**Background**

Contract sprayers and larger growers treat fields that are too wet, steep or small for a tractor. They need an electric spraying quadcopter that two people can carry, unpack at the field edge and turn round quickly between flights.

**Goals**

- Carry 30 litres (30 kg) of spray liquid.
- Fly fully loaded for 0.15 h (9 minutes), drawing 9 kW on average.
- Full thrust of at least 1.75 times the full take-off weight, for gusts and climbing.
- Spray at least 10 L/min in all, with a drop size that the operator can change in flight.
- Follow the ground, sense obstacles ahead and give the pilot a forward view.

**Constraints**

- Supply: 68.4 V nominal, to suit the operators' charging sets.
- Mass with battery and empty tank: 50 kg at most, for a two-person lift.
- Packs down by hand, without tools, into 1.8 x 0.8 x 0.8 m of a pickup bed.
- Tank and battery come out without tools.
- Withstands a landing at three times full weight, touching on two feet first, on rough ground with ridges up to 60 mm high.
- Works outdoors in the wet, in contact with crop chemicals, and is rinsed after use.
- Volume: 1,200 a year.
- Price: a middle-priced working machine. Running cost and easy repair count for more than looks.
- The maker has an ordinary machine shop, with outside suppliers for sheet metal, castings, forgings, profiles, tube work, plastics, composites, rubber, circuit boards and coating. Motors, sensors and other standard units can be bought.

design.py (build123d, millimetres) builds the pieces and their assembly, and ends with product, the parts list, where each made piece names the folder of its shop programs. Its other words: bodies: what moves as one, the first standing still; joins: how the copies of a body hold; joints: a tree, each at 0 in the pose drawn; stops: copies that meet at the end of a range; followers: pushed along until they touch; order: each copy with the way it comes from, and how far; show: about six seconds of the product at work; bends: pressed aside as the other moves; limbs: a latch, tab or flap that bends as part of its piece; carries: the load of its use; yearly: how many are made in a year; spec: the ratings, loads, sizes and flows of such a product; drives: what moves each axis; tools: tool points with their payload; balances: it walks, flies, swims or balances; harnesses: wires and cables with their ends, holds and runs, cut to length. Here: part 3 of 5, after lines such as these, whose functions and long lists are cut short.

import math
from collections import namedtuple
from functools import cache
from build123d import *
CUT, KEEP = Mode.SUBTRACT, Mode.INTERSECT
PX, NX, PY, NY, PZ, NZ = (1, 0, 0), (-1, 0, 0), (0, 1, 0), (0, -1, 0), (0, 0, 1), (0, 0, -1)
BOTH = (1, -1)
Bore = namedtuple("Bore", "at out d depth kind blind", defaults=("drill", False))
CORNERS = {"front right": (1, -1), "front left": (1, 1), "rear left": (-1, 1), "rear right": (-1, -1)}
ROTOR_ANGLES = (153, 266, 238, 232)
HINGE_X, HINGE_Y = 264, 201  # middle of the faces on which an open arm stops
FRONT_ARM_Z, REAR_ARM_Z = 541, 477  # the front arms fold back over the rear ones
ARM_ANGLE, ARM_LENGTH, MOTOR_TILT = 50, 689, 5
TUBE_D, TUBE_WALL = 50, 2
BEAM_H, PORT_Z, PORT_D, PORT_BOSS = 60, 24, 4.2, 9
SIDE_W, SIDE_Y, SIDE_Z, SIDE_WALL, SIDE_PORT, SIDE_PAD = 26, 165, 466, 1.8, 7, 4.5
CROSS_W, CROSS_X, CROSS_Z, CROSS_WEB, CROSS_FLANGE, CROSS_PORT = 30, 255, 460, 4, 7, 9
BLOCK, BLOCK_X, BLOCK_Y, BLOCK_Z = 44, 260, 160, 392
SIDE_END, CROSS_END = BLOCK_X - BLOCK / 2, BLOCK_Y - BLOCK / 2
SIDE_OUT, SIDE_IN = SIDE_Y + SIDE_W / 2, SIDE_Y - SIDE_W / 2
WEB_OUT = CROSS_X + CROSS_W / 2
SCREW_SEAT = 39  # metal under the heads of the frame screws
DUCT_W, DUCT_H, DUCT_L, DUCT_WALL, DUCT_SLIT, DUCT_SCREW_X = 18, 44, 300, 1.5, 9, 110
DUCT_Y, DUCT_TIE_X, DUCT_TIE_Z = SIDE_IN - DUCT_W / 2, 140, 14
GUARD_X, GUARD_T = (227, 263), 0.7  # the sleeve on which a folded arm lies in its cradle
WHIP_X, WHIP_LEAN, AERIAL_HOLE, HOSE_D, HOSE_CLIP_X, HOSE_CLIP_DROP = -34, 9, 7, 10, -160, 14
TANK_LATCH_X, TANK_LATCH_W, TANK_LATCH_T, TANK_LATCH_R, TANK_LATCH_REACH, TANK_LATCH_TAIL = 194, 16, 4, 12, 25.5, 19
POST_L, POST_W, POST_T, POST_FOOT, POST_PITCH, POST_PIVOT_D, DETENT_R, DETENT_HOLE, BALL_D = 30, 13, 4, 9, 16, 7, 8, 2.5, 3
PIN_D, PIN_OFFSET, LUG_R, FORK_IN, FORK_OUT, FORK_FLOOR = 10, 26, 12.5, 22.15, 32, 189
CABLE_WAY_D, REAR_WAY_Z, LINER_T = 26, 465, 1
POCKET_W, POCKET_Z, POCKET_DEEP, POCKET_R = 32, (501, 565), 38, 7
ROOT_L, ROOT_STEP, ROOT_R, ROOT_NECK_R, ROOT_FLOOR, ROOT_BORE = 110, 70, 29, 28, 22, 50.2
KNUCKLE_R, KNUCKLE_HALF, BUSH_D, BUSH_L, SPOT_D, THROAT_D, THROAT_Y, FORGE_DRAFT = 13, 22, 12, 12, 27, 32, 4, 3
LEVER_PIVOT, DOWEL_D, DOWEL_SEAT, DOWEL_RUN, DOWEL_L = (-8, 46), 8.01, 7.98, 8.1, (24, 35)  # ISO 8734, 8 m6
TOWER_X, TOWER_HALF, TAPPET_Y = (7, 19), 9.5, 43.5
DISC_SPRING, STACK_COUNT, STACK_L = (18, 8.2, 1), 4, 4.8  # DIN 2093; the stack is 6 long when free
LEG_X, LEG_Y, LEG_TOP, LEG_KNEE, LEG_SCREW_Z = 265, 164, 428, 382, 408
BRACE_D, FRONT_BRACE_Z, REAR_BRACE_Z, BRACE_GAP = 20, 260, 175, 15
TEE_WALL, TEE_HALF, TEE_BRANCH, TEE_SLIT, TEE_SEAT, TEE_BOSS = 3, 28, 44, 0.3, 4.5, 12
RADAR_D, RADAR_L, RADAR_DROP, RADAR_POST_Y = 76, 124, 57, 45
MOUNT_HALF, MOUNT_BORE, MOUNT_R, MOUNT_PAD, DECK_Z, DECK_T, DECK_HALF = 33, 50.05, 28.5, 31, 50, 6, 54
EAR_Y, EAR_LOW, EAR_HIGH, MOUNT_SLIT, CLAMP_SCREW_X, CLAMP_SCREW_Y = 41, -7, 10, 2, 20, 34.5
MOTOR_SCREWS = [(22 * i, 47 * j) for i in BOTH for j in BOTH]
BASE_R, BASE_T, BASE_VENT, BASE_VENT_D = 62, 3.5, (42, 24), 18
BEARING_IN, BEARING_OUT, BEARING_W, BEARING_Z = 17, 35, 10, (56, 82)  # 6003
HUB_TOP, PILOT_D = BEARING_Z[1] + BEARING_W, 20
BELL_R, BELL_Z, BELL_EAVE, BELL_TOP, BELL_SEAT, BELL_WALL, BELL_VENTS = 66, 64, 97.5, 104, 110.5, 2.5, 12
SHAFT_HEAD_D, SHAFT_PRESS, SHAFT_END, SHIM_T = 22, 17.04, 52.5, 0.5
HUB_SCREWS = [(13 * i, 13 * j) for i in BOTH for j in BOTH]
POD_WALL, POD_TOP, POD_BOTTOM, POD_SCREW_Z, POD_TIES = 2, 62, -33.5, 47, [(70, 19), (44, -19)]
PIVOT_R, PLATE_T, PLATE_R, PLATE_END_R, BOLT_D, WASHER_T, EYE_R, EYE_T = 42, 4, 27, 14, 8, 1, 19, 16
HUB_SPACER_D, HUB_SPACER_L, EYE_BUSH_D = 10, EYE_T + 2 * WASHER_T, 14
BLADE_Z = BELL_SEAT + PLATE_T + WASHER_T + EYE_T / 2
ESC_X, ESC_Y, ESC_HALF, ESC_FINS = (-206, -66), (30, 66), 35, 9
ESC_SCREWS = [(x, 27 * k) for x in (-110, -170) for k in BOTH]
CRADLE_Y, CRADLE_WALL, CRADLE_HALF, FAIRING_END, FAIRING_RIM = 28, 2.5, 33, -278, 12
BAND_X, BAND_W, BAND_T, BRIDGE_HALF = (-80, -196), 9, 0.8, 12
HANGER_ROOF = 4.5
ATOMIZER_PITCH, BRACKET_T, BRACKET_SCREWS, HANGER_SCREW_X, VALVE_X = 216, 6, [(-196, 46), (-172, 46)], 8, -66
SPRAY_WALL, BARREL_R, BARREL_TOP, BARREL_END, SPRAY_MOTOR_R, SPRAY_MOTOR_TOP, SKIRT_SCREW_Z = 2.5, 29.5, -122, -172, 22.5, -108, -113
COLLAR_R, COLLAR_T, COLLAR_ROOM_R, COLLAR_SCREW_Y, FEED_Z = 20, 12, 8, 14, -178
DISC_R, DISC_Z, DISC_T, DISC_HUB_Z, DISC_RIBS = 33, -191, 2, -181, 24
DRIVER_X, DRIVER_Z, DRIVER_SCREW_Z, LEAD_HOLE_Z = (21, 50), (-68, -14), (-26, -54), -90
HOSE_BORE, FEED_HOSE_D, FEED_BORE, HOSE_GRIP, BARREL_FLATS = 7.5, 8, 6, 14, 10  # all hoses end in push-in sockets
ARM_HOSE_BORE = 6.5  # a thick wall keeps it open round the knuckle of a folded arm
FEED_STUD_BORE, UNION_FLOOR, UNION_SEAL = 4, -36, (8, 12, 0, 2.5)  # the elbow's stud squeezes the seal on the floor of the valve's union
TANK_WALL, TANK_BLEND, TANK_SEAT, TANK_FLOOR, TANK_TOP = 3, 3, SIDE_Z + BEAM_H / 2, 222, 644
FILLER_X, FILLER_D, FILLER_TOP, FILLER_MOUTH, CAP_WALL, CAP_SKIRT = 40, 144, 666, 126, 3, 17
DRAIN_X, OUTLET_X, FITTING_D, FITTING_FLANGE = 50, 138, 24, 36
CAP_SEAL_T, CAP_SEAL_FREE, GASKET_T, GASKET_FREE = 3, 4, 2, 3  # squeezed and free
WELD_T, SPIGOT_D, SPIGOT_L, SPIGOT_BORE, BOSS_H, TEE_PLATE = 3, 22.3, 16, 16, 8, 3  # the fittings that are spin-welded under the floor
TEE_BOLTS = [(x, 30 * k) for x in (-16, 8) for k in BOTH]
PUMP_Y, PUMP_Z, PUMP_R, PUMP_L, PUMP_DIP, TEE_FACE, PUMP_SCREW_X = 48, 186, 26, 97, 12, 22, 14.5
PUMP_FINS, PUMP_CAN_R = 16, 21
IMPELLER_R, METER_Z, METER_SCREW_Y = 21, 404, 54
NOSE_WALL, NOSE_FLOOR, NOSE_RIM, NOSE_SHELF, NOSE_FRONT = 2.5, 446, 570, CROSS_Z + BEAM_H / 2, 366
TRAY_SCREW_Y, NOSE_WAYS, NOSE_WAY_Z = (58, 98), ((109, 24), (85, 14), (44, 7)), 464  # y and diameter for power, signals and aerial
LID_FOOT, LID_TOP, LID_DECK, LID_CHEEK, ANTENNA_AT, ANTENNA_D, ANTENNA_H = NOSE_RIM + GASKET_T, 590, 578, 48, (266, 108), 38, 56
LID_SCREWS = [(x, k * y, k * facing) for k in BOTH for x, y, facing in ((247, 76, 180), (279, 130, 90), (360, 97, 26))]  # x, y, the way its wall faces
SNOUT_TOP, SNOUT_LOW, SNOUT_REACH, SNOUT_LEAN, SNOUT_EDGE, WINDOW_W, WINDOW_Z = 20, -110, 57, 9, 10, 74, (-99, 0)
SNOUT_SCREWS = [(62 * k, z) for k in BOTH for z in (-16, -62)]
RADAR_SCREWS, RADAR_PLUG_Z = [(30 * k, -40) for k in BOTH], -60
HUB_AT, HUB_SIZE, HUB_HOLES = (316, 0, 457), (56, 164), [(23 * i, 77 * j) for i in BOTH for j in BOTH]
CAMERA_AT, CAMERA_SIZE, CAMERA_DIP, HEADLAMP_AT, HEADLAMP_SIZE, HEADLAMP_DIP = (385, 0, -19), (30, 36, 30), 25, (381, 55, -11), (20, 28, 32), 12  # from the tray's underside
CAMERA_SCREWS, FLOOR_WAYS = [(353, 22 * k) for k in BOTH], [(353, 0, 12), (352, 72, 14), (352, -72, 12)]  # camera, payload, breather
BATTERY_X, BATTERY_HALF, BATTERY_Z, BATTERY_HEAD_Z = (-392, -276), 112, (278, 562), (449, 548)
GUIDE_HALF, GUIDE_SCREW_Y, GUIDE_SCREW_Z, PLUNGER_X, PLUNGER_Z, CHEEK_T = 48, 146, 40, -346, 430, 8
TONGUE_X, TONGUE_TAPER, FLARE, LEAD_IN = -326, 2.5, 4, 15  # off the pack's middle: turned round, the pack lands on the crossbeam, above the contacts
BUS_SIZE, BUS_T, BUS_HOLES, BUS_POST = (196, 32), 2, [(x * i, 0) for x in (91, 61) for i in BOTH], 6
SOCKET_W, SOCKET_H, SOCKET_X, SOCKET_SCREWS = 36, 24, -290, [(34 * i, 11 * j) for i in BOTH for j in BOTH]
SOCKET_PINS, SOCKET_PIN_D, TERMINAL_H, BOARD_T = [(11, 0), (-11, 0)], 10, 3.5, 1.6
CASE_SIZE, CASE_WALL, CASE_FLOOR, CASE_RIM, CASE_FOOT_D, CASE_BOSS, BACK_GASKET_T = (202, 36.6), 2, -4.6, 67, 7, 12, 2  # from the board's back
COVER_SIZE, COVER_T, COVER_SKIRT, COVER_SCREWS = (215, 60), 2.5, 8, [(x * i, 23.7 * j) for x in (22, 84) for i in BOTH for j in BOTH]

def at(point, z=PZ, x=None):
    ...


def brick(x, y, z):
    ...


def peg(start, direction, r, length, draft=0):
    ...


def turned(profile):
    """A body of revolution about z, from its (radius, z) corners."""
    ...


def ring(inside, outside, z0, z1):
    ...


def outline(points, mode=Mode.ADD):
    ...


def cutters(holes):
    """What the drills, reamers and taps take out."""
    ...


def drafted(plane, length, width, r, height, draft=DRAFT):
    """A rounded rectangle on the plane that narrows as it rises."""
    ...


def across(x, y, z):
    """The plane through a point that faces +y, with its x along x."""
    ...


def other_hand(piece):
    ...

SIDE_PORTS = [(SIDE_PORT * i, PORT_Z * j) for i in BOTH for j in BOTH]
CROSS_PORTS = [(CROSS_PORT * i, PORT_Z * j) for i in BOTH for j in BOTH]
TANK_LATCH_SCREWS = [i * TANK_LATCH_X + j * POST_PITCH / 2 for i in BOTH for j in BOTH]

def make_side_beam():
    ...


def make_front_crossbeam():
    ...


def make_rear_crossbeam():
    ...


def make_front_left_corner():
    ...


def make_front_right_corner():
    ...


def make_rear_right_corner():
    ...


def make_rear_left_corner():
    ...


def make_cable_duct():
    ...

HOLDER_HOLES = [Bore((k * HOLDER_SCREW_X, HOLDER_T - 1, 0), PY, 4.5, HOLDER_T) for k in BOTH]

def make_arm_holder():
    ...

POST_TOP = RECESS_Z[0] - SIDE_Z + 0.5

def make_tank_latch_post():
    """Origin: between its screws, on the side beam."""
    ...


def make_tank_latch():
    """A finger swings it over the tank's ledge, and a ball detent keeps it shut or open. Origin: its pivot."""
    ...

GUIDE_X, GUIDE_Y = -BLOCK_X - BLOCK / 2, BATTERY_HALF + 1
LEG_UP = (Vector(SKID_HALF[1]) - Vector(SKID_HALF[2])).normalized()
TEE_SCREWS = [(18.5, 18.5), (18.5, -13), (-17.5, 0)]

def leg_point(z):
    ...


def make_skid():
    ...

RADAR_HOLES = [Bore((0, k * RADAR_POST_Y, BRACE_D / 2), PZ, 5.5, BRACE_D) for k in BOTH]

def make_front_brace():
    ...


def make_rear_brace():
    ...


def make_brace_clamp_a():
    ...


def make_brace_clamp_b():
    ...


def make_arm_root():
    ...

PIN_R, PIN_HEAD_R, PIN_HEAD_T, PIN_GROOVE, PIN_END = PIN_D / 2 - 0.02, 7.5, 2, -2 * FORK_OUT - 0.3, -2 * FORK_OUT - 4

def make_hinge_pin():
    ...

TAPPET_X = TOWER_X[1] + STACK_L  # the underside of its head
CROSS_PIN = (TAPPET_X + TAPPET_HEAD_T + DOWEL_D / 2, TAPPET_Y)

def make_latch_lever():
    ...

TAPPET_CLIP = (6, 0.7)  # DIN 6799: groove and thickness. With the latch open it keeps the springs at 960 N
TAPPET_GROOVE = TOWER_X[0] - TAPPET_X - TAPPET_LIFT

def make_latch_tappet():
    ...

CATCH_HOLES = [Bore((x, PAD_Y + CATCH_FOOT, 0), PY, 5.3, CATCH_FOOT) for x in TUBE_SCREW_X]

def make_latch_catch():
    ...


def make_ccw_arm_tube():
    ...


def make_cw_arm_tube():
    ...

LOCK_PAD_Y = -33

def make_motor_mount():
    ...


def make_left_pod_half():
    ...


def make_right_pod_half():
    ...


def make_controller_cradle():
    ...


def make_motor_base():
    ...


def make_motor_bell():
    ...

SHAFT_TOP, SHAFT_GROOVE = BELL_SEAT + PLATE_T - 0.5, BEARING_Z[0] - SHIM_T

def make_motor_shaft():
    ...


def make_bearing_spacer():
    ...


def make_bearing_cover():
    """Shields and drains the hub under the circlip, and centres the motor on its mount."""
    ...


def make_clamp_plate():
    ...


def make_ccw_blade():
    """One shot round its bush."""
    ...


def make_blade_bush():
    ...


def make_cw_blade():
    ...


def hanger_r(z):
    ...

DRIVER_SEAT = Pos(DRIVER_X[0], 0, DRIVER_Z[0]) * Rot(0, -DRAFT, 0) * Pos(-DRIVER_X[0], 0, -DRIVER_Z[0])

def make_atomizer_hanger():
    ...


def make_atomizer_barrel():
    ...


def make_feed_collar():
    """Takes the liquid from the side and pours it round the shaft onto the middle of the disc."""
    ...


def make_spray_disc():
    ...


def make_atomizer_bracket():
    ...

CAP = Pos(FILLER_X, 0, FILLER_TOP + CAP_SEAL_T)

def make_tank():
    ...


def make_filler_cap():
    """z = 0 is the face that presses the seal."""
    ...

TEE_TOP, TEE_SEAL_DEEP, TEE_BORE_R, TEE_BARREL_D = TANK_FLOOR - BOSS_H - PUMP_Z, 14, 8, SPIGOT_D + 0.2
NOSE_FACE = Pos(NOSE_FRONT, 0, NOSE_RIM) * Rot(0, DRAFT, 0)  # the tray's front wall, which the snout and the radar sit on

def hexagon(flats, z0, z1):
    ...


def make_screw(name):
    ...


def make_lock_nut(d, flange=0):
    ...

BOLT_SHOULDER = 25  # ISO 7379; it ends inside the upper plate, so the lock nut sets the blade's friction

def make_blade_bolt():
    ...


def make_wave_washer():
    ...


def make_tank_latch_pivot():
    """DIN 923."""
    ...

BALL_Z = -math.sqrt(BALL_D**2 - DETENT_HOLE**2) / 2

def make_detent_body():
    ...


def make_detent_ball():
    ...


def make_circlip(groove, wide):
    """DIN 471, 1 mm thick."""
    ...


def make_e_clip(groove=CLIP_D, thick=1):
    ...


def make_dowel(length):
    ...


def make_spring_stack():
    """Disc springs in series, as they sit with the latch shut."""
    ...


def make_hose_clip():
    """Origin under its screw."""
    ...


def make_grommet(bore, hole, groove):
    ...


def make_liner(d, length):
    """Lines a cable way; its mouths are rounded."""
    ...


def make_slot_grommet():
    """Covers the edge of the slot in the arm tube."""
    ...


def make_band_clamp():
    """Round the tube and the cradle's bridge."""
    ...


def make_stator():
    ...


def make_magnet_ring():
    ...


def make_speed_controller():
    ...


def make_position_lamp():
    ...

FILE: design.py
SPRAY_MOTOR_HOLES = ([Bore((0, k * SPRAY_MOTOR_R, SKIRT_SCREW_Z), (0, k, 0), 3, 7, "tap") for k in BOTH]
                     + [Bore((0, k * COLLAR_SCREW_Y, BARREL_END + SPRAY_WALL), NZ, 3, 8, "tap") for k in BOTH])


def make_atomizer_motor():
    with BuildPart() as motor:
        add(ring(0, 2 * SPRAY_MOTOR_R, BARREL_END + SPRAY_WALL, SPRAY_MOTOR_TOP))
        add(peg((0, 0, BARREL_END), PZ, 3.05, 45), mode=CUT)
        add(cutters(SPRAY_MOTOR_HOLES), mode=CUT)
    return motor.part


def make_atomizer_shaft():
    with BuildPart() as shaft:
        add(turned([(0, BARREL_END + 44.9), (3, BARREL_END + 44.9), (3, DISC_HUB_Z), (2.5, DISC_HUB_Z), (2.5, DISC_Z + 1), (2, DISC_Z + 1), (2, DISC_Z - 7), (0, DISC_Z - 7)]))
        add(brick((2.05, 4), 4, (DISC_Z, DISC_HUB_Z)), mode=CUT)
    return shaft.part


def make_atomizer_driver():
    with BuildPart() as box:
        add(brick(DRIVER_X, 15, DRIVER_Z))
        fillet(box.edges().filter_by(Axis.X), 3)
        for z in DRIVER_SCREW_Z:
            add([peg((DRIVER_X[0], 0, z), PX, 1.6, 4), peg((DRIVER_X[0] + 3, 0, z), PX, 3.5, 30)], mode=CUT)
    return box.part


FEED_PORT = (Vector(COLLAR_R + 15, 0, FEED_Z), Vector(0.4, 0, 1).normalized(), 21)  # root, way, length
VALVE_BODY_Z, COIL_X, COIL_R, COIL_TOP = -94, -85, 11.5, -54
VALVE_TEE = Vector(-ATOMIZER_PITCH / 2, 0, -116)
VALVE_PORTS = [(VALVE_TEE, Vector(k, 0, -0.5).normalized(), 23) for k in BOTH]
TRIM_PORT, TRIM_KNOB = (*FEED_PORT[:2], 69), 46  # the trim valve stands in the inner atomizer's elbow
BOOT_Z, BOOT_L = -40, 34
ELBOW_PORT = (Vector(VALVE_X, 0, -11), Vector(NX), 23)


def push_in(port, hose):
    """The body of a push-in socket with its release collar."""
    root, out, length = port
    r = hose / 2 + 2.5
    return at(root, out) * turned([(0, 0), (r - 1.3, 0), (r, length - HOSE_GRIP - 1), (r, length - 3), (r - 1.5, length - 3), (r - 1.5, length - 1.5), (r, length - 1.5), (r, length), (0, length)])


def push_in_bore(port, hose, bore):
    root, out, length = port
    return at(root, out) * turned([(0, 0), (bore / 2, 0), (bore / 2, length - HOSE_GRIP), (hose / 2, length - HOSE_GRIP), (hose / 2, length), (0, length)])


def make_feed_elbow():
    with BuildPart() as elbow:
        add([peg((COLLAR_R - 7, 0, FEED_Z), PX, 4, 8), at((COLLAR_R, 0, FEED_Z), PX, PY) * hexagon(11, 0, 5), peg((COLLAR_R, 0, FEED_Z), PX, 5, 15)])
        add([Pos(FEED_PORT[0]) * Solid.make_sphere(6), push_in(FEED_PORT, FEED_HOSE_D)])
        for room in (peg((0, 0, FEED_Z), PX, FEED_STUD_BORE / 2, COLLAR_R + 15), Pos(FEED_PORT[0]) * Solid.make_sphere(3.8), push_in_bore(FEED_PORT, FEED_HOSE_D, FEED_BORE)):
            add(room, mode=CUT)
    return elbow.part


def make_bulkhead_elbow():
    with BuildPart() as elbow:
        add([peg((VALVE_X, 0, -21.3), PZ, 8.5, 19), peg((VALVE_X, 0, -21), NZ, 6, 13), push_in(ELBOW_PORT, HOSE_D)])
        add([peg(ELBOW_PORT[0] + (0, 0, 4.5), NZ, ARM_HOSE_BORE / 2, 30), push_in_bore(ELBOW_PORT, HOSE_D, HOSE_BORE)], mode=CUT)
    return elbow.part


def make_spray_valve():
    """A slim drop pipe on a union nut, a lying body with a cap nut and a domed coil, and a fork with two outlets."""
    heart, run = Vector(VALVE_X, 0, VALVE_BODY_Z), VALVE_X - VALVE_TEE.X
    drop = VALVE_BODY_Z - VALVE_TEE.Z
    with BuildPart() as valve:
        add(Pos(VALVE_X, 0, 0) * hexagon(15, -37, -25))
        add(Pos(VALVE_X, 0, 0) * turned([(0, -37), (7, -37), (5.5, -40), (5.5, -76), (7, -77), (7, VALVE_BODY_Z), (0, VALVE_BODY_Z)]))
        add(at(heart, NX, PY) * turned([(0, -9), (9, -9), (9, 28), (6.5, 30), (6.5, run - 8), (8.5, run - 7), (8.5, run + 7), (6, run + 10), (0, run + 10)]))
        add([at(heart, NX, PY) * hexagon(19, *span) for span in ((-13, -8), (29, 33))])
        add(Pos(COIL_X, 0, 0) * turned([(0, VALVE_BODY_Z), (7, VALVE_BODY_Z), (7, -83), (COIL_R, -82), (COIL_R, COIL_TOP), (0, COIL_TOP)]))
        fillet(valve.edges().filter_by_position(Axis.Z, COIL_TOP - 0.1, COIL_TOP + 0.1), 8)
        add([peg(VALVE_TEE, PZ, 6, drop), Pos(VALVE_TEE) * Solid.make_sphere(7.5)])
        for port in VALVE_PORTS:
            add(push_in(port, FEED_HOSE_D))
        for room in (peg((VALVE_X, 0, UNION_FLOOR), PZ, 6, 11), peg(heart, PZ, 4, -25 - VALVE_BODY_Z), peg(heart + (5, 0, 0), NX, 4.5, run + 10), peg(VALVE_TEE, PZ, HOSE_BORE / 2, drop),
                     Pos(VALVE_TEE) * Solid.make_sphere(5)):
            add(room, mode=CUT)
        for port in VALVE_PORTS:
            add(push_in_bore(port, FEED_HOSE_D, FEED_BORE), mode=CUT)
    return valve.part


TRIM_SEAT = at(*TRIM_PORT[:2], PY) * at((0, 0, TRIM_KNOB), NY, PX)


def make_trim_valve():
    """Evens out the flow to the two atomizers of a pair."""
    mouth = FEED_PORT[2]
    with BuildPart() as valve:
        add(at(*TRIM_PORT[:2]) * turned([(0, mouth - HOSE_GRIP), (FEED_HOSE_D / 2, mouth - HOSE_GRIP), (FEED_HOSE_D / 2, mouth + 2), (6.5, mouth + 3), (6.5, mouth + 13), (5.5, mouth + 14),
                                         (7.5, TRIM_KNOB - 8), (7.5, TRIM_KNOB + 7), (0, TRIM_KNOB + 7)]))
        add(push_in((TRIM_PORT[0] + TRIM_PORT[1] * TRIM_KNOB, TRIM_PORT[1], TRIM_PORT[2] - TRIM_KNOB), FEED_HOSE_D))
        add(TRIM_SEAT * peg((0, 0, 0), PZ, 4, 13))
        add(push_in_bore(TRIM_PORT, FEED_HOSE_D, FEED_BORE), mode=CUT)
    return valve.part


def make_trim_knob():
    with BuildPart() as knob:
        add(TRIM_SEAT * turned([(4, 8), (9.5, 8), (9.5, 16), (8, 17.5), (0, 17.5), (0, 13), (4, 13)]))
        add([TRIM_SEAT * Rot(0, 0, turn) * peg((10.5, 0, 8), PZ, 2, 10) for turn in range(0, 360, 45)], mode=CUT)
    return knob.part


def make_lead_boot():
    """Guards the inner driver's lead against kinking."""
    return turned([(3.5, 0), (7, 0), (7, 4), (5.5, 5), (5, BOOT_L), (3.5, BOOT_L)])


PUMP_AXIS = Vector(math.cos(math.radians(PUMP_DIP)), 0, -math.sin(math.radians(PUMP_DIP)))
PUMP_OUTLET = (Vector(26, 0, 6), Vector(1, 0, 1).normalized(), 38)


def pump_body():
    """Along z: inlet cone, volute with four screwed ears, finned motor can with its driver's pod below, and a screwed end cap."""
    cap = PUMP_L - 15
    with BuildPart() as body:
        add(turned([(0, 4), (12, 4), (19, 20), (PUMP_R, 22), (PUMP_R, 29.5), (PUMP_R - 1, 30), (PUMP_R, 30.5), (PUMP_R, 38), (PUMP_CAN_R, 41), (PUMP_CAN_R, cap - 2), (PUMP_R, cap),
                    (PUMP_R, PUMP_L - 4), (PUMP_R - 3, PUMP_L), (PUMP_R - 6, PUMP_L), (PUMP_R - 7, PUMP_L - 2.5), (9, PUMP_L - 2.5), (8, PUMP_L), (0, PUMP_L)]))
        with PolarLocations(PUMP_R + 1.5, 4, 15):
            add([peg((0, 0, 24), PZ, 4.2, 14), peg((0, 0, 38), PZ, 2.75, 3)])
        with PolarLocations(PUMP_CAN_R, PUMP_FINS, 180 / PUMP_FINS):
            add(brick((-1, 3.5), 1.2, (47, cap - 5)))
        with PolarLocations(14, 4, 45):
            add(peg((0, 0, PUMP_L - 3), PZ, 2.5, 2.2))
        add(drafted(Plane((0, 4 - PUMP_CAN_R, 62), PX, NY), 24, 22, 3, 14, 5))
    return body.part

@cache
def make_left_pump():
    """Origin: the middle of its head, on the inlet's axis."""
    face = TEE_FACE - PUMP_Y + 1
    with BuildPart() as pump:
        add([peg((0, face, 0), PY, 20, 4), peg((0, face, 0), PY, 10.5, 38), peg((0, face, 0), NY, TEE_BORE_R, 6)])
        add(at((0, 0, 0), PUMP_AXIS, PY) * pump_body())
        add(push_in(PUMP_OUTLET, HOSE_D))
        add([peg((0, face - 6, 0), PY, TEE_BORE_R - 2, 38), peg((0, 0, 0), PUMP_AXIS, 5.5, 26), peg(PUMP_AXIS * 25, PUMP_AXIS, IMPELLER_R + 2, 10), peg(PUMP_AXIS * 30, PUMP_AXIS, 3.05, 40)], mode=CUT)
        add(push_in_bore(PUMP_OUTLET, HOSE_D, HOSE_BORE), mode=CUT)
        for k in BOTH:
            add([peg((k * PUMP_SCREW_X, face, 0), PY, 1.9, 6), peg((k * PUMP_SCREW_X, face + 4, 0), PY, 3.7, 50)], mode=CUT)
    return pump.part


def make_right_pump():
    return other_hand(make_left_pump())


def make_impeller():
    with BuildPart() as impeller:
        add(turned([(0, 26), (3, 26), (3, 32), (IMPELLER_R, 32), (IMPELLER_R, 34), (3, 34), (3, 69.9), (0, 69.9)]))
        with PolarLocations(0, 6):
            add(brick((7, IMPELLER_R - 0.5), 0.8, (26, 32)))
    return impeller.part


DRAIN_L, DRAIN_CAP_DEEP, O_RING_Z = 13, 8, -15


def weld_flange():
    """What all the tank's fittings share: a pilot in the floor's hole, and the flange that is spun onto its moulded underside, z = 0."""
    return [(FITTING_FLANGE / 2, -WELD_T), (FITTING_FLANGE / 2, 0), (FITTING_D / 2, 0), (FITTING_D / 2, 2), (SPIGOT_BORE / 2, 2)]


def make_drain_fitting():
    return turned([(SPIGOT_BORE / 2, -DRAIN_L), (FITTING_D / 2, -DRAIN_L), (FITTING_D / 2, -WELD_T), *weld_flange()])


def make_outlet_spigot():
    r, tip = SPIGOT_D / 2, -WELD_T - SPIGOT_L
    groove = [(r, O_RING_Z - 1.4), (r - 1.5, O_RING_Z - 1.4), (r - 1.5, O_RING_Z + 1.4), (r, O_RING_Z + 1.4)]
    return turned([(SPIGOT_BORE / 2 + 1, tip), (r, tip), *groove, (r, -WELD_T), *weld_flange(), (SPIGOT_BORE / 2, tip + 1)])


def make_tank_boss():
    return turned([(0, 0), (9, 0), (9, -WELD_T), (6, -WELD_T), (6, -BOSS_H), (2, -BOSS_H), (2, -1), (0, -1)])


def make_outlet_strainer():
    """A mesh thimble that stands in the spigot inside the tank, and is pulled by its tab through the filler"""
    r, top = SPIGOT_BORE / 2 + 0.02, 48
    with BuildPart() as strainer:
        add(turned([(r - 1.2, -10), (r - 0.5, -10), (r, -9), (r, 0), (11, 0), (11, top), (0, top), (0, top - 2), (9.5, top - 2), (9.5, 1.5), (r - 1.2, 1.5)]))
        add(brick(9, 1.5, (top, top + 12)))
        add([brick(*half, (2, top - 5)) for half in ((12, 5), (5, 12))], mode=CUT)  # the mesh lies in these windows
    return strainer.part


def make_drain_cap():
    with BuildPart() as cap:
        add(turned([(0, 0), (FITTING_D / 2, 0), (FITTING_D / 2, DRAIN_CAP_DEEP), (16, DRAIN_CAP_DEEP), (16, -5), (15, -6), (0, -6)]))
        with PolarLocations(16, 8):
            add(peg((0, 0, -4), PZ, 2, DRAIN_CAP_DEEP + 4))
    return cap.part


def make_breather():
    return turned([(0, -4), (8, -4), (8, 0), (6, 0), (6, NOSE_WALL), (6.6, NOSE_WALL), (5.6, NOSE_WALL + 2.5), (0, NOSE_WALL + 2.5)])


def make_level_sensor():
    """A float on a stem; z = 0 is the inside of the tank's floor."""
    return turned([(0, -11), (5, -11), (5, 0), (10, 0), (10, 4), (4, 4), (4, 14), (13, 14), (13, 36), (4, 36), (4, 70), (0, 70)])


def make_vent_valve():
    return turned([(2, -2), (6, -2), (6.6, -0.5), (6.6, 0), (6, 0), (6, CAP_WALL), (15, CAP_WALL), (15, 13), (12, 16), (2, 16)])


METER_IN, METER_OUT = (Vector(0, 14, 4), Vector(-0.3, 0, -1).normalized(), 21), (Vector(-2, 25, 9), Vector(-0.15, 1, -0.05).normalized(), 21)


def make_flow_meter():
    top = CROSS_Z - BEAM_H / 2 - METER_Z
    with BuildPart() as meter:
        add([brick(15, 29, (0, top)), brick(8, METER_SCREW_Y + 7, (top - 3, top))])
        for k in BOTH:
            ports = [((p.X, k * p.Y, p.Z), (d.X, k * d.Y, d.Z), length) for p, d, length in (METER_IN, METER_OUT)]
            add([push_in(port, HOSE_D) for port in ports])
            add([push_in_bore(port, HOSE_D, HOSE_BORE) for port in ports] + [brick((-7, 5), (k * 9, k * 26.5), (2.5, 14)), peg((0, k * METER_SCREW_Y, top), NZ, 2.25, 3)], mode=CUT)
    return meter.part


TERRAIN_HOLES = [Bore((0, k * RADAR_POST_Y, RADAR_DROP - BRACE_D / 2 + 1), PZ, 5, 13, "tap") for k in BOTH]


def make_terrain_radar():
    with BuildPart() as radar:
        add(peg((0, -RADAR_L / 2, 0), PY, RADAR_D / 2, RADAR_L))
        fillet(radar.edges().filter_by(GeomType.CIRCLE), 6)
        add([brick(9, (k * RADAR_POST_Y - 9, k * RADAR_POST_Y + 9), (20, RADAR_DROP - 5)) for k in BOTH])
        add(peg((0, -RADAR_L, RADAR_DROP), PY, BRACE_D / 2, 2 * RADAR_L), mode=CUT)
        add(cutters(TERRAIN_HOLES), mode=CUT)
    return radar.part


FRONT_RADAR_HOLES = [Bore((0, y, z), NX, 3, 7, "tap") for y, z in RADAR_SCREWS]
RADAR_SOCKET, CAMERA_SOCKET = at((0, 0, RADAR_PLUG_Z), PX), at((*FLOOR_WAYS[0][:2], 0), NZ)


def socket_seal(thick=1.2):
    """It lies in a groove 1 mm deep round the socket of the radar or the camera, and is squeezed against the tray."""
    return ring(15, 20, 1 - thick, 1)


def make_front_radar():
    with BuildPart() as radar:
        with BuildSketch(Plane((0, 0, sum(WINDOW_Z) / 2), PY, PX)):
            RectangleRounded(WINDOW_W - 1, WINDOW_Z[1] - WINDOW_Z[0] - 1, 5)
        extrude(amount=SNOUT_REACH + 5)
        split(bisect_by=Plane(Rot(0, SNOUT_LEAN, 0) * at((SNOUT_REACH - 0.5, 0, 0), NX)))
        add(cutters(FRONT_RADAR_HOLES) + [RADAR_SOCKET * socket_seal(1)], mode=CUT)
    return radar.part


CAMERA_HOLES = [Bore((x, y, 0), PZ, 4, 9, "tap") for x, y in CAMERA_SCREWS]


def make_camera_bracket():
    """A foot with the socket, a yoke for the camera, and an arm to each lamp; their leads run inside it. z = 0 is the tray's underside."""
    (x, _, z), (lamp_x, lamp_y, lamp_z) = CAMERA_AT, HEADLAMP_AT
    cheek, lamp_side = CAMERA_SIZE[1] / 2, lamp_y - HEADLAMP_SIZE[1] / 2
    with BuildPart() as bracket:
        add(drafted(Plane((CAMERA_SCREWS[0][0] - 1, 0, 0), PX, NZ), 26, 64, 5, 14, 3))
        for k in BOTH:
            with BuildSketch(Plane.XZ.offset(-k * (cheek + 2.5))):
                outline([(350, -4), (364, -4), (x, z + 8), (x, z - 8), (362, z - 4), (350, -14)])
                with Locations((x, z)):
                    Circle(9)
            extrude(amount=2.5, both=True)
            with BuildSketch(Plane.XY.offset(lamp_z + 3)):
                outline([(u, k * v) for u, v in ((352, 30), (362, 30), (366, lamp_side - 5), (lamp_x, lamp_side - 5), (lamp_x, lamp_side - 1), (360, lamp_side - 1))])
            extrude(amount=5, both=True)
            add([peg((lamp_x, k * lamp_side, lamp_z), (0, -k, 0), 8.5, 7), peg((lamp_x, k * lamp_side, lamp_z), (0, k, 0), 4, 6), peg((x, k * cheek, z), (0, -k, 0), 4, 6)])
        add(cutters(CAMERA_HOLES) + [CAMERA_SOCKET * socket_seal(1)], mode=CUT)
    return bracket.part


def make_camera():
    """It looks along x. Origin: on its trunnions."""
    long, wide, _ = CAMERA_SIZE
    with BuildPart() as camera:
        Box(*CAMERA_SIZE)
        fillet(camera.edges().filter_by(Axis.Y), 7)
        add(at((long / 2, 0, 0), PX) * turned([(0, -4), (11.5, -4), (11.5, 4), (9.5, 5), (9.5, 11), (7.5, 11), (6.5, 9), (0, 10)]))
        add([peg((0, k * wide / 2, 0), (0, -k, 0), 4, 6) for k in BOTH], mode=CUT)
    return camera.part


def make_headlamp_glass():
    long, wide, high = HEADLAMP_SIZE
    return drafted(Plane((long / 2 - 1.5, 0, 0), PY, PX), wide - 5, high - 5, 3, 2.5, 0)


def make_headlamp():
    """A finned housing that shines along x. Origin: on its trunnion."""
    long, wide, high = HEADLAMP_SIZE
    with BuildPart() as lamp:
        Box(*HEADLAMP_SIZE)
        fillet(lamp.edges().filter_by(Axis.X), 4)
        add([brick((-long / 2, 4.5 - long / 2), (y - 1.2, y + 1.2), high) for y in (-7.5, -2.5, 2.5, 7.5)], mode=CUT)
        add([make_headlamp_glass(), peg((0, -wide / 2, 0), PY, 4, 6)], mode=CUT)
    return lamp.part


AERIAL_SOCKETS = {"satellite": (16, 44), "radio": (36, 20)}  # y, z on the flight controller


def make_flight_controller():
    """A finned case that stands on the tray's shelf, on two lugs."""
    with BuildPart() as case:
        add([brick((-8, 13), 48, (0, 52)), brick(7, TRAY_SCREW_Y[0] + 7, (0, 4))])
        add([brick((-8, 13), (y - 1, y + 1), (52, 60)) for y in range(-42, 43, 7)])
        add([peg((13, k * y, z), PX, 3.1, 6) for y, z in AERIAL_SOCKETS.values() for k in BOTH])
        add([peg((0, k * TRAY_SCREW_Y[0], 0), PZ, 2.75, 4) for k in BOTH], mode=CUT)
    return case.part


def make_satellite_antenna():
    r = ANTENNA_D / 2
    return turned([(0, -9), (5, -9), (5, 0), (r, 0), (r, ANTENNA_H - 3), (r - 3, ANTENNA_H), (0, ANTENNA_H)])


WHIP_OUT, SMA_Y, SMA_D, SMA_PITCH = 20, (6, 11), 6.35, 25.4 / 36  # 1/4-36 UNS


def make_antenna_base():
    """A stud with an SMA socket; it is screwed in by itself."""
    with BuildPart() as base:
        add([peg((0, 0, 0), NY, 3, 6), at((0, 0, 0), PY) * hexagon(8, 0, SMA_Y[0] - 1), peg((0, 0, 0), PY, SMA_D / 2, SMA_Y[1])])
    return base.part


def make_radio_antenna():
    """An elbow and a whip that hangs down. It is held at its angle while its union nut is tightened."""
    with BuildPart() as whip:
        add([at((0, 0, 0), PY) * hexagon(10, SMA_Y[0], SMA_Y[1] + 0.5), peg((0, SMA_Y[1], 0), PY, 4.5, WHIP_OUT - SMA_Y[1])])
        add(Pos(0, WHIP_OUT, 0) * turned([(0, 8), (8, 8), (8, -30), (5, -52), (5, -130), (3, -132), (0, -132)]))
        add(peg((0, 0, 0), PY, SMA_D / 2, SMA_Y[1]), mode=CUT)
    return whip.part


SOCKET_BACK, BLADE_Y, BLADE_H, STUD_L = -WEB_OUT + CROSS_WEB + BUS_POST, (-10, 10), 27, 11


def make_battery_socket():
    with BuildPart() as socket:
        add([brick((SOCKET_X - 9, SOCKET_BACK - 1.5), SOCKET_W / 2, SOCKET_H / 2), brick((-WEB_OUT - 3, -WEB_OUT), 40, 17)])
        add([brick((SOCKET_X - 6, SOCKET_X + 6), (y - 1.5, y + 1.5), (0, BLADE_H)) for y in BLADE_Y])
        add([at((SOCKET_BACK, *pin), PX) * turned([(0, -2), (6.5, -2), (6.5, -1), (2.5, -1), (2.5, STUD_L), (0, STUD_L)]) for pin in SOCKET_PINS])  # copper studs with collars
        add([peg((-WEB_OUT, y, z), NX, 1.7, 3) for y, z in SOCKET_SCREWS], mode=CUT)
    return socket.part


GROOVE_HALF, GROOVE_Y, RAMP, HANDLE_ROOM = 5.4, GUIDE_Y - 9.5, (7, 22), (78, 124, 48)


def battery_ways():
    """Grooves for the guides' tongues and the socket, the contacts' slots, and the latch's hole."""
    low = BATTERY_Z[0] - 1
    return ([brick((TONGUE_X - GROOVE_HALF, TONGUE_X + GROOVE_HALF), (k * GROOVE_Y, k * 130), (low, CROSS_Z + GUIDE_HALF)) for k in BOTH]
            + [brick((SOCKET_X - 10, -260), SOCKET_W / 2 + 1, (low, CROSS_Z + SOCKET_H / 2 + 0.5)), peg((PLUNGER_X, GUIDE_Y, PLUNGER_Z), NY, 2.7, 7)]
            + [brick((SOCKET_X - 6.5, SOCKET_X + 6.5), (y - 1.5, y + 1.5), (CROSS_Z, CROSS_Z + BLADE_H + 2)) for y in BLADE_Y])


def battery_case():
    """Its top end sits in the head."""
    foot = Plane((sum(BATTERY_X) / 2, 0, BATTERY_Z[0] + 4))
    return drafted(foot, BATTERY_X[1] - BATTERY_X[0] - 10, 2 * BATTERY_HALF - 8, 8, BATTERY_HEAD_Z[0] - BATTERY_Z[0] + 2, 0)


def make_battery():
    x, long, foot = sum(BATTERY_X) / 2, BATTERY_X[1] - BATTERY_X[0], BATTERY_Z[0]
    ribs = (foot + 20, BATTERY_HEAD_Z[0])
    with BuildPart() as pack:
        add(battery_case())
        add(drafted(Plane((x, 0, foot)), long, 2 * BATTERY_HALF, 8, 30, 0))
        add([brick((BATTERY_X[0] + 2, BATTERY_X[1] - 2), (y - 3, y + 3), ribs) for y in range(-90, 91, 20)])
        add([brick((PLUNGER_X + step - 6, PLUNGER_X + step + 6), BATTERY_HALF, ribs) for step in (-24, 0, 40)])  # the latch's pin rides on the middle one
        for k in BOTH:
            with BuildSketch(Plane.YZ.offset(x)):  # the ramp that finds the cheeks and pushes the pin back
                outline([(k * (BATTERY_HALF - RAMP[0]), foot), (k * BATTERY_HALF, foot), (k * BATTERY_HALF, foot + RAMP[1])])
            extrude(amount=long, both=True, mode=CUT)
            add(drafted(Plane((TONGUE_X, k * (GROOVE_Y + 10), foot)), 2 * (GROOVE_HALF + FLARE), 20 + 2 * FLARE, 0, LEAD_IN, math.degrees(math.atan2(FLARE, LEAD_IN))), mode=CUT)
        for tool in battery_ways():
            add(tool, mode=CUT)
    return pack.part


def make_battery_head():
    with BuildPart() as head:
        add(brick(BATTERY_X, BATTERY_HALF, BATTERY_HEAD_Z))
        fillet(head.edges().filter_by(Axis.Z), 10)
        chamfer(head.edges().group_by(Axis.Z)[-1], 5)
        add(drafted(Plane((BATTERY_X[1] - 2, 0, 514)), 36, 170, 8, 44, 3))
        x, bar = BATTERY_X[0] + 50, BATTERY_Z[1] - 18
        add(drafted(Plane((x, 0, BATTERY_HEAD_Z[1])), 88, 204, 10, BATTERY_Z[1] - BATTERY_HEAD_Z[1] - 2, 5))
        add([brick((x + step - 3, x + step + 3), (k * 68, k * 96), (bar, BATTERY_Z[1])) for step in range(-30, 31, 12) for k in BOTH])
        add(drafted(Plane((x, 0, bar - HANDLE_ROOM[2])), *HANDLE_ROOM[:2], 10, 80, 0), mode=CUT)  # the hand goes round the handle
        add(drafted(across(x, -HANDLE_ROOM[1] / 2 - 2, bar + 9), 20, 18, 7, HANDLE_ROOM[1] + 4, 0))
        for tool in [battery_case()] + battery_ways():
            add(tool, mode=CUT)
    return head.part


def make_plunger_body():
    with BuildPart() as body:
        add([hexagon(13, 0, 6), peg((0, 0, -CHEEK_T), PZ, 5, CHEEK_T + 11.9)])
        add(brick(6, 1.6, (6, 12)), mode=CUT)
        Hole(2.55)
    return body.part


def make_plunger_pin():
    """Pulled and given a quarter turn, its key rests on the body's end, and both hands are free for the pack."""
    with BuildPart() as pin:
        add(turned([(0, -CHEEK_T - 6), (1.5, -CHEEK_T - 6), (2.5, -CHEEK_T - 5.3), (2.5, 12), (6, 12), (6, 18), (10.5, 22), (10.5, 26), (8, 28), (0, 28)]))
        add(brick(5, 1.5, (6, 12)))
    return pin.part


# ---- Where the copies stand

HANDS = [-sx * sy for sx, sy in CORNERS.values()]  # 1: the rotor turns anticlockwise, and latch and controller are on the arm's left
HEADINGS = [sy * (ARM_ANGLE if sx > 0 else 180 - ARM_ANGLE) for sx, sy in CORNERS.values()]
ARMS = [Pos(sx * HINGE_X, sy * HINGE_Y, FRONT_ARM_Z if sx > 0 else REAR_ARM_Z) * Rot(0, 0, a) for (sx, sy), a in zip(CORNERS.values(), HEADINGS)]
FLIPS = [Rot(90 - 90 * hand, 0, 0) for hand in HANDS]
ROOTS = [arm * flip for arm, flip in zip(ARMS, FLIPS)]
PINS = [arm * Pos(0, -hand * PIN_OFFSET, 0) for arm, hand in zip(ARMS, HANDS)]
TAPPETS = [root * at((TAPPET_X, TAPPET_Y, 0), PX, NZ) for root in ROOTS]
PODS = [arm * Pos(ARM_LENGTH, 0, 0) * Rot(hand * MOTOR_TILT, 0, 0) for arm, hand in zip(ARMS, HANDS)]
CRADLES = [pod * flip for pod, flip in zip(PODS, FLIPS)]
ROTORS = [pod * Rot(0, 0, angle - heading) for pod, angle, heading in zip(PODS, ROTOR_ANGLES, HEADINGS)]
BLADES = [rotor * Rot(0, 0, turn) * Pos(PIVOT_R, 0, BLADE_Z) for rotor in ROTORS for turn in (0, 180)]
ATOMIZERS = [pod * place for pod in PODS[2:] for place in (Pos(0, 0, -MOUNT_PAD) * Rot(0, 0, 180), Pos(-ATOMIZER_PITCH, 0, -ESC_HALF - BRACKET_T))]
HERE, ABOUT, OVER = Location(), Rot(0, 0, 180), Rot(180, 0, 0)
SIDES = [HERE, ABOUT]
BEAM_FACES = [side * Pos(0, SIDE_OUT, SIDE_Z) for side in SIDES]
BUS = at((SOCKET_BACK, 0, CROSS_Z), PX, PY)
HOSE_CLIPS = [Pos(HOSE_CLIP_X, k * SIDE_OUT, SIDE_Z) * Rot(0, 22, 0) * side for k, side in zip(BOTH, SIDES)]
PUMPS = [Pos(OUTLET_X, k * PUMP_Y, PUMP_Z) for k in BOTH]
DRAIN, OUTLET, OUTLET_TEE = Pos(DRAIN_X, 0, TANK_FLOOR), Pos(OUTLET_X, 0, TANK_FLOOR), Pos(OUTLET_X, 0, PUMP_Z)
STRAINER = OUTLET * Pos(0, 0, weld_flange()[-1][1])
POSTS = [face * Pos(k * TANK_LATCH_X, 0, 0) for face in BEAM_FACES for k in BOTH]
TANK_LATCHES = [post * Pos(0, POST_W / 2, POST_TOP) for post in POSTS]
DETENTS = [latch * Pos(DETENT_R, 0, 0) for latch in TANK_LATCHES]
WHIPS = [Pos(WHIP_X, k * SIDE_OUT, SIDE_Z) * Rot(0, -WHIP_LEAN, 0) * side for k, side in zip(BOTH, SIDES)]
WEB_WAYS = [[at((WEB_OUT - CROSS_WEB, k * y, NOSE_WAY_Z), PX) for k in BOTH] for y, _ in NOSE_WAYS]
WEB_GROOVE = 7.8  # the crossbeam's web and the tray's wall
BUS_COVER = BUS * Pos(0, 0, CASE_RIM + GASKET_T)
METER = Pos(CROSS_X, 0, METER_Z)
REAR_BRACE = Pos(-leg_point(REAR_BRACE_Z).X, 0, REAR_BRACE_Z)
TERRAIN = REAR_BRACE * Pos(0, 0, -RADAR_DROP)
CHIN = Pos(0, 0, NOSE_FLOOR)
HEADLAMPS = [CHIN * Pos(HEADLAMP_AT[0], k * HEADLAMP_AT[1], HEADLAMP_AT[2]) * Rot(0, HEADLAMP_DIP, 0) * flip for k, flip in zip(BOTH, (HERE, OVER))]
CONTROLLER = Pos(CROSS_X, 0, NOSE_SHELF + NOSE_WALL)
PLUNGER = at((PLUNGER_X, GUIDE_Y + CHEEK_T, PLUNGER_Z), PY)
STACK = EYE_T / 2 + WASHER_T + PLATE_T  # from the middle of a blade's eye to the outside of a clamp plate


def tee_place(sx, sy):
    p = leg_point(FRONT_BRACE_Z if sx > 0 else REAR_BRACE_Z)
    up = Vector(sx * LEG_UP.X, sy * LEG_UP.Y, LEG_UP.Z)
    normal = Vector(0, -sy, 0).cross(up)
    return at((sx * p.X, sy * p.Y, p.Z), normal, up.cross(normal))


TEES = [tee_place(*corner) for corner in CORNERS.values()]

# Screws by their job: the standard part, and where each head bears
SCREWS = {
    "Crossbeam screw": ("ISO4762 M5x50", [at((sx * (CROSS_X + x), sy * (CROSS_END + SCREW_SEAT), CROSS_Z + z), (0, sy, 0)) for sx, sy in CORNERS.values() for x, z in CROSS_PORTS]),
    "Side beam screw": ("ISO4762 M5x50", [at((sx * (SIDE_END + SCREW_SEAT), sy * (SIDE_Y + y), SIDE_Z + z), (sx, 0, 0)) for sx, sy in CORNERS.values() for y, z in SIDE_PORTS]),
    "Leg screw": ("ISO4762 M5x40", [at((sx * LEG_X, sy * (CROSS_END + BLOCK), LEG_SCREW_Z), (0, sy, 0)) for sx, sy in CORNERS.values()]),
    "Brace screw": ("TAPPING 4.2x16", [tee * Pos(x, y, TEE_SEAT) for tee in TEES for x, y in TEE_SCREWS]),
    "Terrain radar screw": ("ISO4762 M5x30", [REAR_BRACE * Pos(hole.at) for hole in RADAR_HOLES]),
    "Duct screw": ("ISO7380 M4x8", [side * at((k * DUCT_SCREW_X, SIDE_IN - DUCT_WALL, SIDE_Z), NY) for side in SIDES for k in BOTH]),
    "Holder screw": ("ISO7380 M4x10", [face * at(hole.at, PY) for face in BEAM_FACES for hole in HOLDER_HOLES[:2]]),
    "Clip screw": ("ISO7380 M4x10", [clip * at((0, 4, 0), PY) for clip in HOSE_CLIPS]),
    "Tank latch screw": ("ISO7380 M4x10", [face * at((x, POST_T, 0), PY) for face in BEAM_FACES for x in TANK_LATCH_SCREWS]),
    "Guide screw": ("ISO4762 M5x16", [at((GUIDE_X - 6, j * GUIDE_SCREW_Y, CROSS_Z + k * GUIDE_SCREW_Z), NX) for j in BOTH for k in BOTH]),
    "Socket screw": ("ISO7380 M3x8", [at((-WEB_OUT - 3, y, CROSS_Z + z), NX) for y, z in SOCKET_SCREWS]),
    "Bus board screw": ("ISO7380 M3x12", [BUS * Pos(x, y, BUS_T) for x, y in BUS_HOLES]),
    "Bus cover screw": ("TAPPING 2.9x16", [BUS_COVER * Pos(x, y, COVER_T) for x, y in COVER_SCREWS]),
    "Latch screw": ("ISO4762 M5x16", [root * at(hole.at, PY) for root in ROOTS for hole in CATCH_HOLES]),
    "Mount clamp screw": ("ISO4762 M5x16", [pod * at((k * CLAMP_SCREW_X, CLAMP_SCREW_Y, EAR_LOW), NZ) for pod in PODS for k in BOTH]),
    "Mount lock screw": ("ISO4762 M5x12", [pod * at((0, LOCK_PAD_Y, 0), NY) for pod in PODS]),
    "Motor screw": ("ISO4762 M5x16", [pod * at((x, y, DECK_Z - DECK_T), NZ) for pod in PODS for x, y in MOTOR_SCREWS]),
    "Pod screw": ("ISO7380 M3x8", [pod * at((0, k * (DECK_HALF + POD_WALL), POD_SCREW_Z), (0, k, 0)) for pod in PODS for k in BOTH]),
    "Pod tie screw": ("ISO7380 M3x8", [pod * at((x, POD_WALL, z), PY) for pod in PODS for x, z in POD_TIES]),
    "Controller screw": ("ISO7380 M4x10", [cradle * at((x, CRADLE_Y - CRADLE_WALL, z), NY) for cradle in CRADLES for x, z in ESC_SCREWS]),
    "Hub screw": ("ISO4762 M5x35", [rotor * Pos(x, y, BLADE_Z + STACK) for rotor in ROTORS for x, y in HUB_SCREWS]),
    "Bracket screw": ("ISO7380 M4x12", [pod * at((x, hand * y, -ESC_HALF - BRACKET_T), NZ) for pod, hand in zip(PODS[2:], HANDS[2:]) for x, y in BRACKET_SCREWS]),
    "Hanger screw": ("ISO7380 M4x10", [unit * at((k * HANGER_SCREW_X, 0, -HANGER_ROOF), NZ) for unit in ATOMIZERS for k in BOTH]),
    "Skirt screw": ("ISO7380 M3x8", [unit * at((0, k * (hanger_r(SKIRT_SCREW_Z) + 0.03), SKIRT_SCREW_Z), (0, k, 0)) for unit in ATOMIZERS for k in BOTH]),
    "Collar screw": ("ISO7380 M3x20", [unit * at((0, k * COLLAR_SCREW_Y, BARREL_END - COLLAR_T), NZ) for unit in ATOMIZERS for k in BOTH]),
    "Driver screw": ("TAPPING 2.9x9.5", [unit * DRIVER_SEAT * at((DRIVER_X[0] + 3, 0, z), PX) for unit in ATOMIZERS for z in DRIVER_SCREW_Z]),
    "Tee screw": ("ISO7380 M4x8", [OUTLET_TEE * at((x, y, TEE_TOP - TEE_PLATE), NZ) for x, y in TEE_BOLTS]),
    "Pump screw": ("TAPPING 3.5x16", [at((OUTLET_X + j * PUMP_SCREW_X, k * (TEE_FACE + 5), PUMP_Z), (0, k, 0)) for k in BOTH for j in BOTH]),
    "Meter screw": ("ISO7380 M4x10", [at((CROSS_X, k * METER_SCREW_Y, CROSS_Z - BEAM_H / 2 - 3), NZ) for k in BOTH]),
    "Tray screw": ("ISO4762 M5x12", [CONTROLLER * Pos(0, k * TRAY_SCREW_Y[1], 0) for k in BOTH]),
    "Flight controller screw": ("ISO4762 M5x16", [CONTROLLER * Pos(0, k * TRAY_SCREW_Y[0], 4) for k in BOTH]),
    "Hub board screw": ("TAPPING 2.9x9.5", [Pos(HUB_AT) * Pos(x, y, BOARD_T) for x, y in HUB_HOLES]),
    "Snout screw": ("TAPPING 2.2x9.5", [NOSE_FACE * at((-NOSE_WALL, y, z), NX) for y, z in SNOUT_SCREWS]),
    "Front radar screw": ("ISO7380 M3x8", [NOSE_FACE * at((-NOSE_WALL, y, z), NX) for y, z in RADAR_SCREWS]),
    "Camera screw": ("ISO7380 M4x10", [Pos(x, y, NOSE_FLOOR + NOSE_WALL) for x, y in CAMERA_SCREWS]),
    "Lid screw": ("TAPPING 2.9x16", [Pos(x, y, LID_DECK) for x, y, _ in LID_SCREWS]),
}
# Screws into metal go in with medium thread lock, except where they bear on ASA, PC or PVC, which it cracks
LOCKED = [f"{job} screw" for job in ("Crossbeam", "Side beam", "Leg", "Guide", "Holder", "Clip", "Tank latch", "Socket", "Bus board", "Latch", "Mount clamp", "Mount lock",
                                     "Motor", "Pod", "Controller", "Hub", "Bracket", "Hanger", "Skirt", "Collar", "Tee", "Meter")]


def screw_name(job):
    return f"{job}, thread lock" if job in LOCKED else job


def copies(piece, places):
    return [place * piece for place in places]


def screws(job):
    return copies(make_screw(SCREWS[job][0]), SCREWS[job][1])


if __name__ == "__main__":
    assembly = Compound(children=[
        Pos(CROSS_X, 0, CROSS_Z) * make_front_crossbeam(),  # Front crossbeam-1
        ABOUT * Pos(CROSS_X, 0, CROSS_Z) * make_rear_crossbeam(),  # Rear crossbeam-1
        *copies(make_side_beam(), [Pos(0, SIDE_Y, SIDE_Z), Pos(0, -SIDE_Y, SIDE_Z) * OVER]),  # Side beam
        Pos(BLOCK_X, -BLOCK_Y, 0) * make_front_right_corner(),  # Front right corner-1
        Pos(BLOCK_X, BLOCK_Y, 0) * make_front_left_corner(),  # Front left corner-1
        Pos(-BLOCK_X, BLOCK_Y, 0) * ABOUT * make_rear_left_corner(),  # Rear left corner-1
        Pos(-BLOCK_X, -BLOCK_Y, 0) * ABOUT * make_rear_right_corner(),  # Rear right corner-1
        *copies(make_cable_duct(), [Pos(0, DUCT_Y, SIDE_Z), Pos(0, -DUCT_Y, SIDE_Z) * OVER]),  # Cable duct
        *copies(make_arm_holder(), BEAM_FACES),  # Arm holder
        *copies(make_tank_latch_post(), POSTS),  # Tank latch post
        *copies(make_detent_body(), DETENTS),  # Detent body
        *copies(make_detent_ball(), [detent * Pos(0, 0, BALL_Z) for detent in DETENTS]),  # Detent ball
        *copies(make_tank_latch(), TANK_LATCHES),  # Tank latch
        *copies(make_tank_latch_pivot(), TANK_LATCHES),  # Tank latch pivot, thread lock
        *copies(make_antenna_base(), WHIPS),  # Antenna base
        *copies(make_radio_antenna(), WHIPS),  # Radio antenna
        *copies(make_grommet(4, AERIAL_HOLE, SIDE_PAD), [at((WHIP_X, k * (SIDE_IN + SIDE_PAD), SIDE_Z), (0, -k, 0)) for k in BOTH]),  # Aerial grommet
        *copies(make_hose_clip(), HOSE_CLIPS),  # Hose clip
        *copies(make_liner(CABLE_WAY_D, FORK_FLOOR - CROSS_END - POCKET_DEEP + 2), [at((BLOCK_X, -k * (FORK_FLOOR + 1), FRONT_ARM_Z), (0, k, 0)) for k in BOTH]),  # Front corner liner
        *copies(make_liner(CABLE_WAY_D, FORK_FLOOR - CROSS_END + 0.5), [at((-BLOCK_X, k * CROSS_END, REAR_WAY_Z), (0, k, 0)) for k in BOTH]),  # Rear corner liner
        *copies(make_skid(), SIDES),  # Skid
        Pos(leg_point(FRONT_BRACE_Z).X, 0, FRONT_BRACE_Z) * make_front_brace(),  # Front brace-1
        REAR_BRACE * make_rear_brace(),  # Rear brace-1
        *copies(make_brace_clamp_a(), TEES),  # Brace clamp A
        *copies(make_brace_clamp_b(), [tee * OVER for tee in TEES]),  # Brace clamp B
        TERRAIN * make_terrain_radar(),  # Terrain radar-1
        *copies(make_arm_root(), ROOTS),  # Arm root
        *copies(make_liner(THROAT_D, ROOT_FLOOR + 2), [root * at((0.2, THROAT_Y, 0), PX) for root in ROOTS]),  # Root liner
        *copies(ring(PIN_D + 0.02, BUSH_D, 0, BUSH_L), [pin * Pos(0, 0, z) for pin in PINS for z in (KNUCKLE_HALF - BUSH_L, -KNUCKLE_HALF)]),  # Hinge bush
        *copies(make_hinge_pin(), [pin * Pos(0, 0, FORK_OUT) for pin in PINS]),  # Hinge pin
        *copies(make_e_clip(), [pin * Pos(0, 0, FORK_OUT + PIN_GROOVE - 1) * Rot(0, 0, -90) for pin in PINS]),  # Hinge circlip
        *copies(make_latch_lever(), ROOTS),  # Latch lever

        *copies(make_dowel(DOWEL_L[0]), [root * Pos(*LEVER_PIVOT) for root in ROOTS]),  # Latch pivot
        *copies(make_dowel(DOWEL_L[1]), [root * Pos(*CROSS_PIN) for root in ROOTS]),  # Latch cross pin
        *copies(make_latch_tappet(), TAPPETS),  # Latch tappet
        *copies(make_spring_stack(), [tappet * Pos(0, 0, -STACK_L) for tappet in TAPPETS]),  # Latch disc springs
        *copies(make_e_clip(*TAPPET_CLIP), [tappet * Pos(0, 0, TAPPET_GROOVE - TAPPET_CLIP[1]) for tappet in TAPPETS]),  # Tappet circlip
        *copies(make_latch_catch(), ROOTS),  # Latch catch
        *copies(make_ccw_arm_tube(), PODS[::2]),  # CCW arm tube
        *copies(make_cw_arm_tube(), PODS[1::2]),  # CW arm tube
        *copies(ring(TUBE_D, TUBE_D + 2 * GUARD_T, *GUARD_X), [arm * Rot(0, 90, 0) for arm in ARMS]),  # Arm guard
        *copies(make_slot_grommet(), CRADLES),  # Slot grommet
        *copies(make_controller_cradle(), CRADLES),  # Controller cradle
        *copies(make_speed_controller(), CRADLES),  # Speed controller
        *copies(make_position_lamp(), CRADLES),  # Position lamp
        *copies(make_band_clamp(), [cradle * Pos(x, 0, 0) for cradle in CRADLES for x in BAND_X]),  # Band clamp
        *copies(make_motor_mount(), PODS),  # Motor mount
        *copies(make_left_pod_half(), PODS),  # Left pod half
        *copies(make_right_pod_half(), PODS),  # Right pod half
        *copies(make_lock_nut(3), [pod * at((x, -POD_WALL, z), NY) for pod in PODS for x, z in POD_TIES]),  # Pod nut
        *copies(make_motor_base(), PODS),  # Motor base
        *copies(make_stator(), [pod * Rot(0, 0, -hand * math.degrees(math.atan2(*BASE_VENT[::-1]))) for pod, hand in zip(PODS, HANDS)]),  # Motor stator
        *copies(ring(23.2, BEARING_OUT, 0, BEARING_W), [pod * Pos(0, 0, z) for pod in PODS for z in BEARING_Z]),  # Bearing outer ring
        *copies(ring(BEARING_IN, 22.8, 0, BEARING_W), [pod * Pos(0, 0, z) for pod in PODS for z in BEARING_Z]),  # Bearing inner ring
        *copies(make_bearing_spacer(), [pod * Pos(0, 0, BEARING_Z[0] + BEARING_W) for pod in PODS]),  # Bearing spacer
        *copies(make_bearing_cover(), [pod * Pos(0, 0, DECK_Z) for pod in PODS]),  # Bearing cover
        *copies(make_motor_bell(), ROTORS),  # Motor bell
        *copies(make_magnet_ring(), ROTORS),  # Motor rotor
        *copies(make_motor_shaft(), ROTORS),  # Motor shaft
        *copies(make_wave_washer(), [rotor * Pos(0, 0, HUB_TOP) for rotor in ROTORS]),  # Wave washer
        *copies(ring(BEARING_IN + 0.1, 22.5, 0, SHIM_T), [rotor * Pos(0, 0, SHAFT_GROOVE) for rotor in ROTORS]),  # Shaft shim
        *copies(make_circlip(16.2, 2.3), [rotor * Pos(0, 0, SHAFT_GROOVE - 1) for rotor in ROTORS]),  # Shaft circlip
        *copies(make_clamp_plate(), [rotor * Pos(0, 0, z) for rotor in ROTORS for z in (BELL_SEAT, BLADE_Z + STACK - PLATE_T)]),  # Clamp plate
        *copies(ring(5.3, HUB_SPACER_D, 0, HUB_SPACER_L), [rotor * Pos(x, y, BELL_SEAT + PLATE_T) for rotor in ROTORS for x, y in HUB_SCREWS]),  # Hub spacer
        *copies(make_ccw_blade(), BLADES[0:2] + BLADES[4:6]),  # CCW blade
        *copies(make_cw_blade(), BLADES[2:4] + BLADES[6:8]),  # CW blade
        *copies(make_blade_bush(), BLADES),  # Blade bush
        *copies(ring(BOLT_D + 0.2, 2 * PLATE_END_R, 0, WASHER_T), [blade * Pos(0, 0, z) for blade in BLADES for z in (-EYE_T / 2 - WASHER_T, EYE_T / 2)]),  # Blade washer
        *copies(make_blade_bolt(), [blade * Pos(0, 0, BOLT_SHOULDER - STACK) * OVER for blade in BLADES]),  # Blade bolt
        *copies(make_lock_nut(6, 14), [blade * Pos(0, 0, STACK) for blade in BLADES]),  # Blade nut
        *copies(make_atomizer_bracket(), [pod * Pos(0, 0, -ESC_HALF - BRACKET_T / 2) * flip for pod, flip in zip(PODS[2:], FLIPS[2:])]),  # Atomizer bracket
        *copies(make_atomizer_hanger(), ATOMIZERS),  # Atomizer hanger
        *copies(make_atomizer_motor(), ATOMIZERS),  # Atomizer motor
        *copies(make_atomizer_shaft(), ATOMIZERS),  # Atomizer motor shaft
        *copies(make_atomizer_barrel(), ATOMIZERS),  # Atomizer barrel
        *copies(make_feed_collar(), ATOMIZERS),  # Feed collar
        *copies(make_feed_elbow(), ATOMIZERS),  # Feed elbow
        *copies(make_spray_disc(), ATOMIZERS),  # Spray disc
        *copies(make_lock_nut(4), [unit * at((0, 0, DISC_Z), NZ) for unit in ATOMIZERS]),  # Disc nut
        *copies(make_atomizer_driver(), [unit * DRIVER_SEAT for unit in ATOMIZERS]),  # Atomizer driver
        *copies(make_bulkhead_elbow(), PODS[2:]),  # Bulkhead elbow
        *copies(ring(*UNION_SEAL), [pod * Pos(VALVE_X, 0, UNION_FLOOR) for pod in PODS[2:]]),  # Union seal
        *copies(make_spray_valve(), PODS[2:]),  # Spray valve
        *copies(make_trim_valve(), ATOMIZERS[1::2]),  # Trim valve
        *copies(make_trim_knob(), ATOMIZERS[1::2]),  # Trim valve cap
        *copies(make_lead_boot(), [unit * DRIVER_SEAT * at((DRIVER_X[1], 0, BOOT_Z), PX) for unit in ATOMIZERS[1::2]]),  # Lead boot
        HERE * make_tank(),  # Tank-1
        CAP * make_filler_cap(),  # Filler cap-1
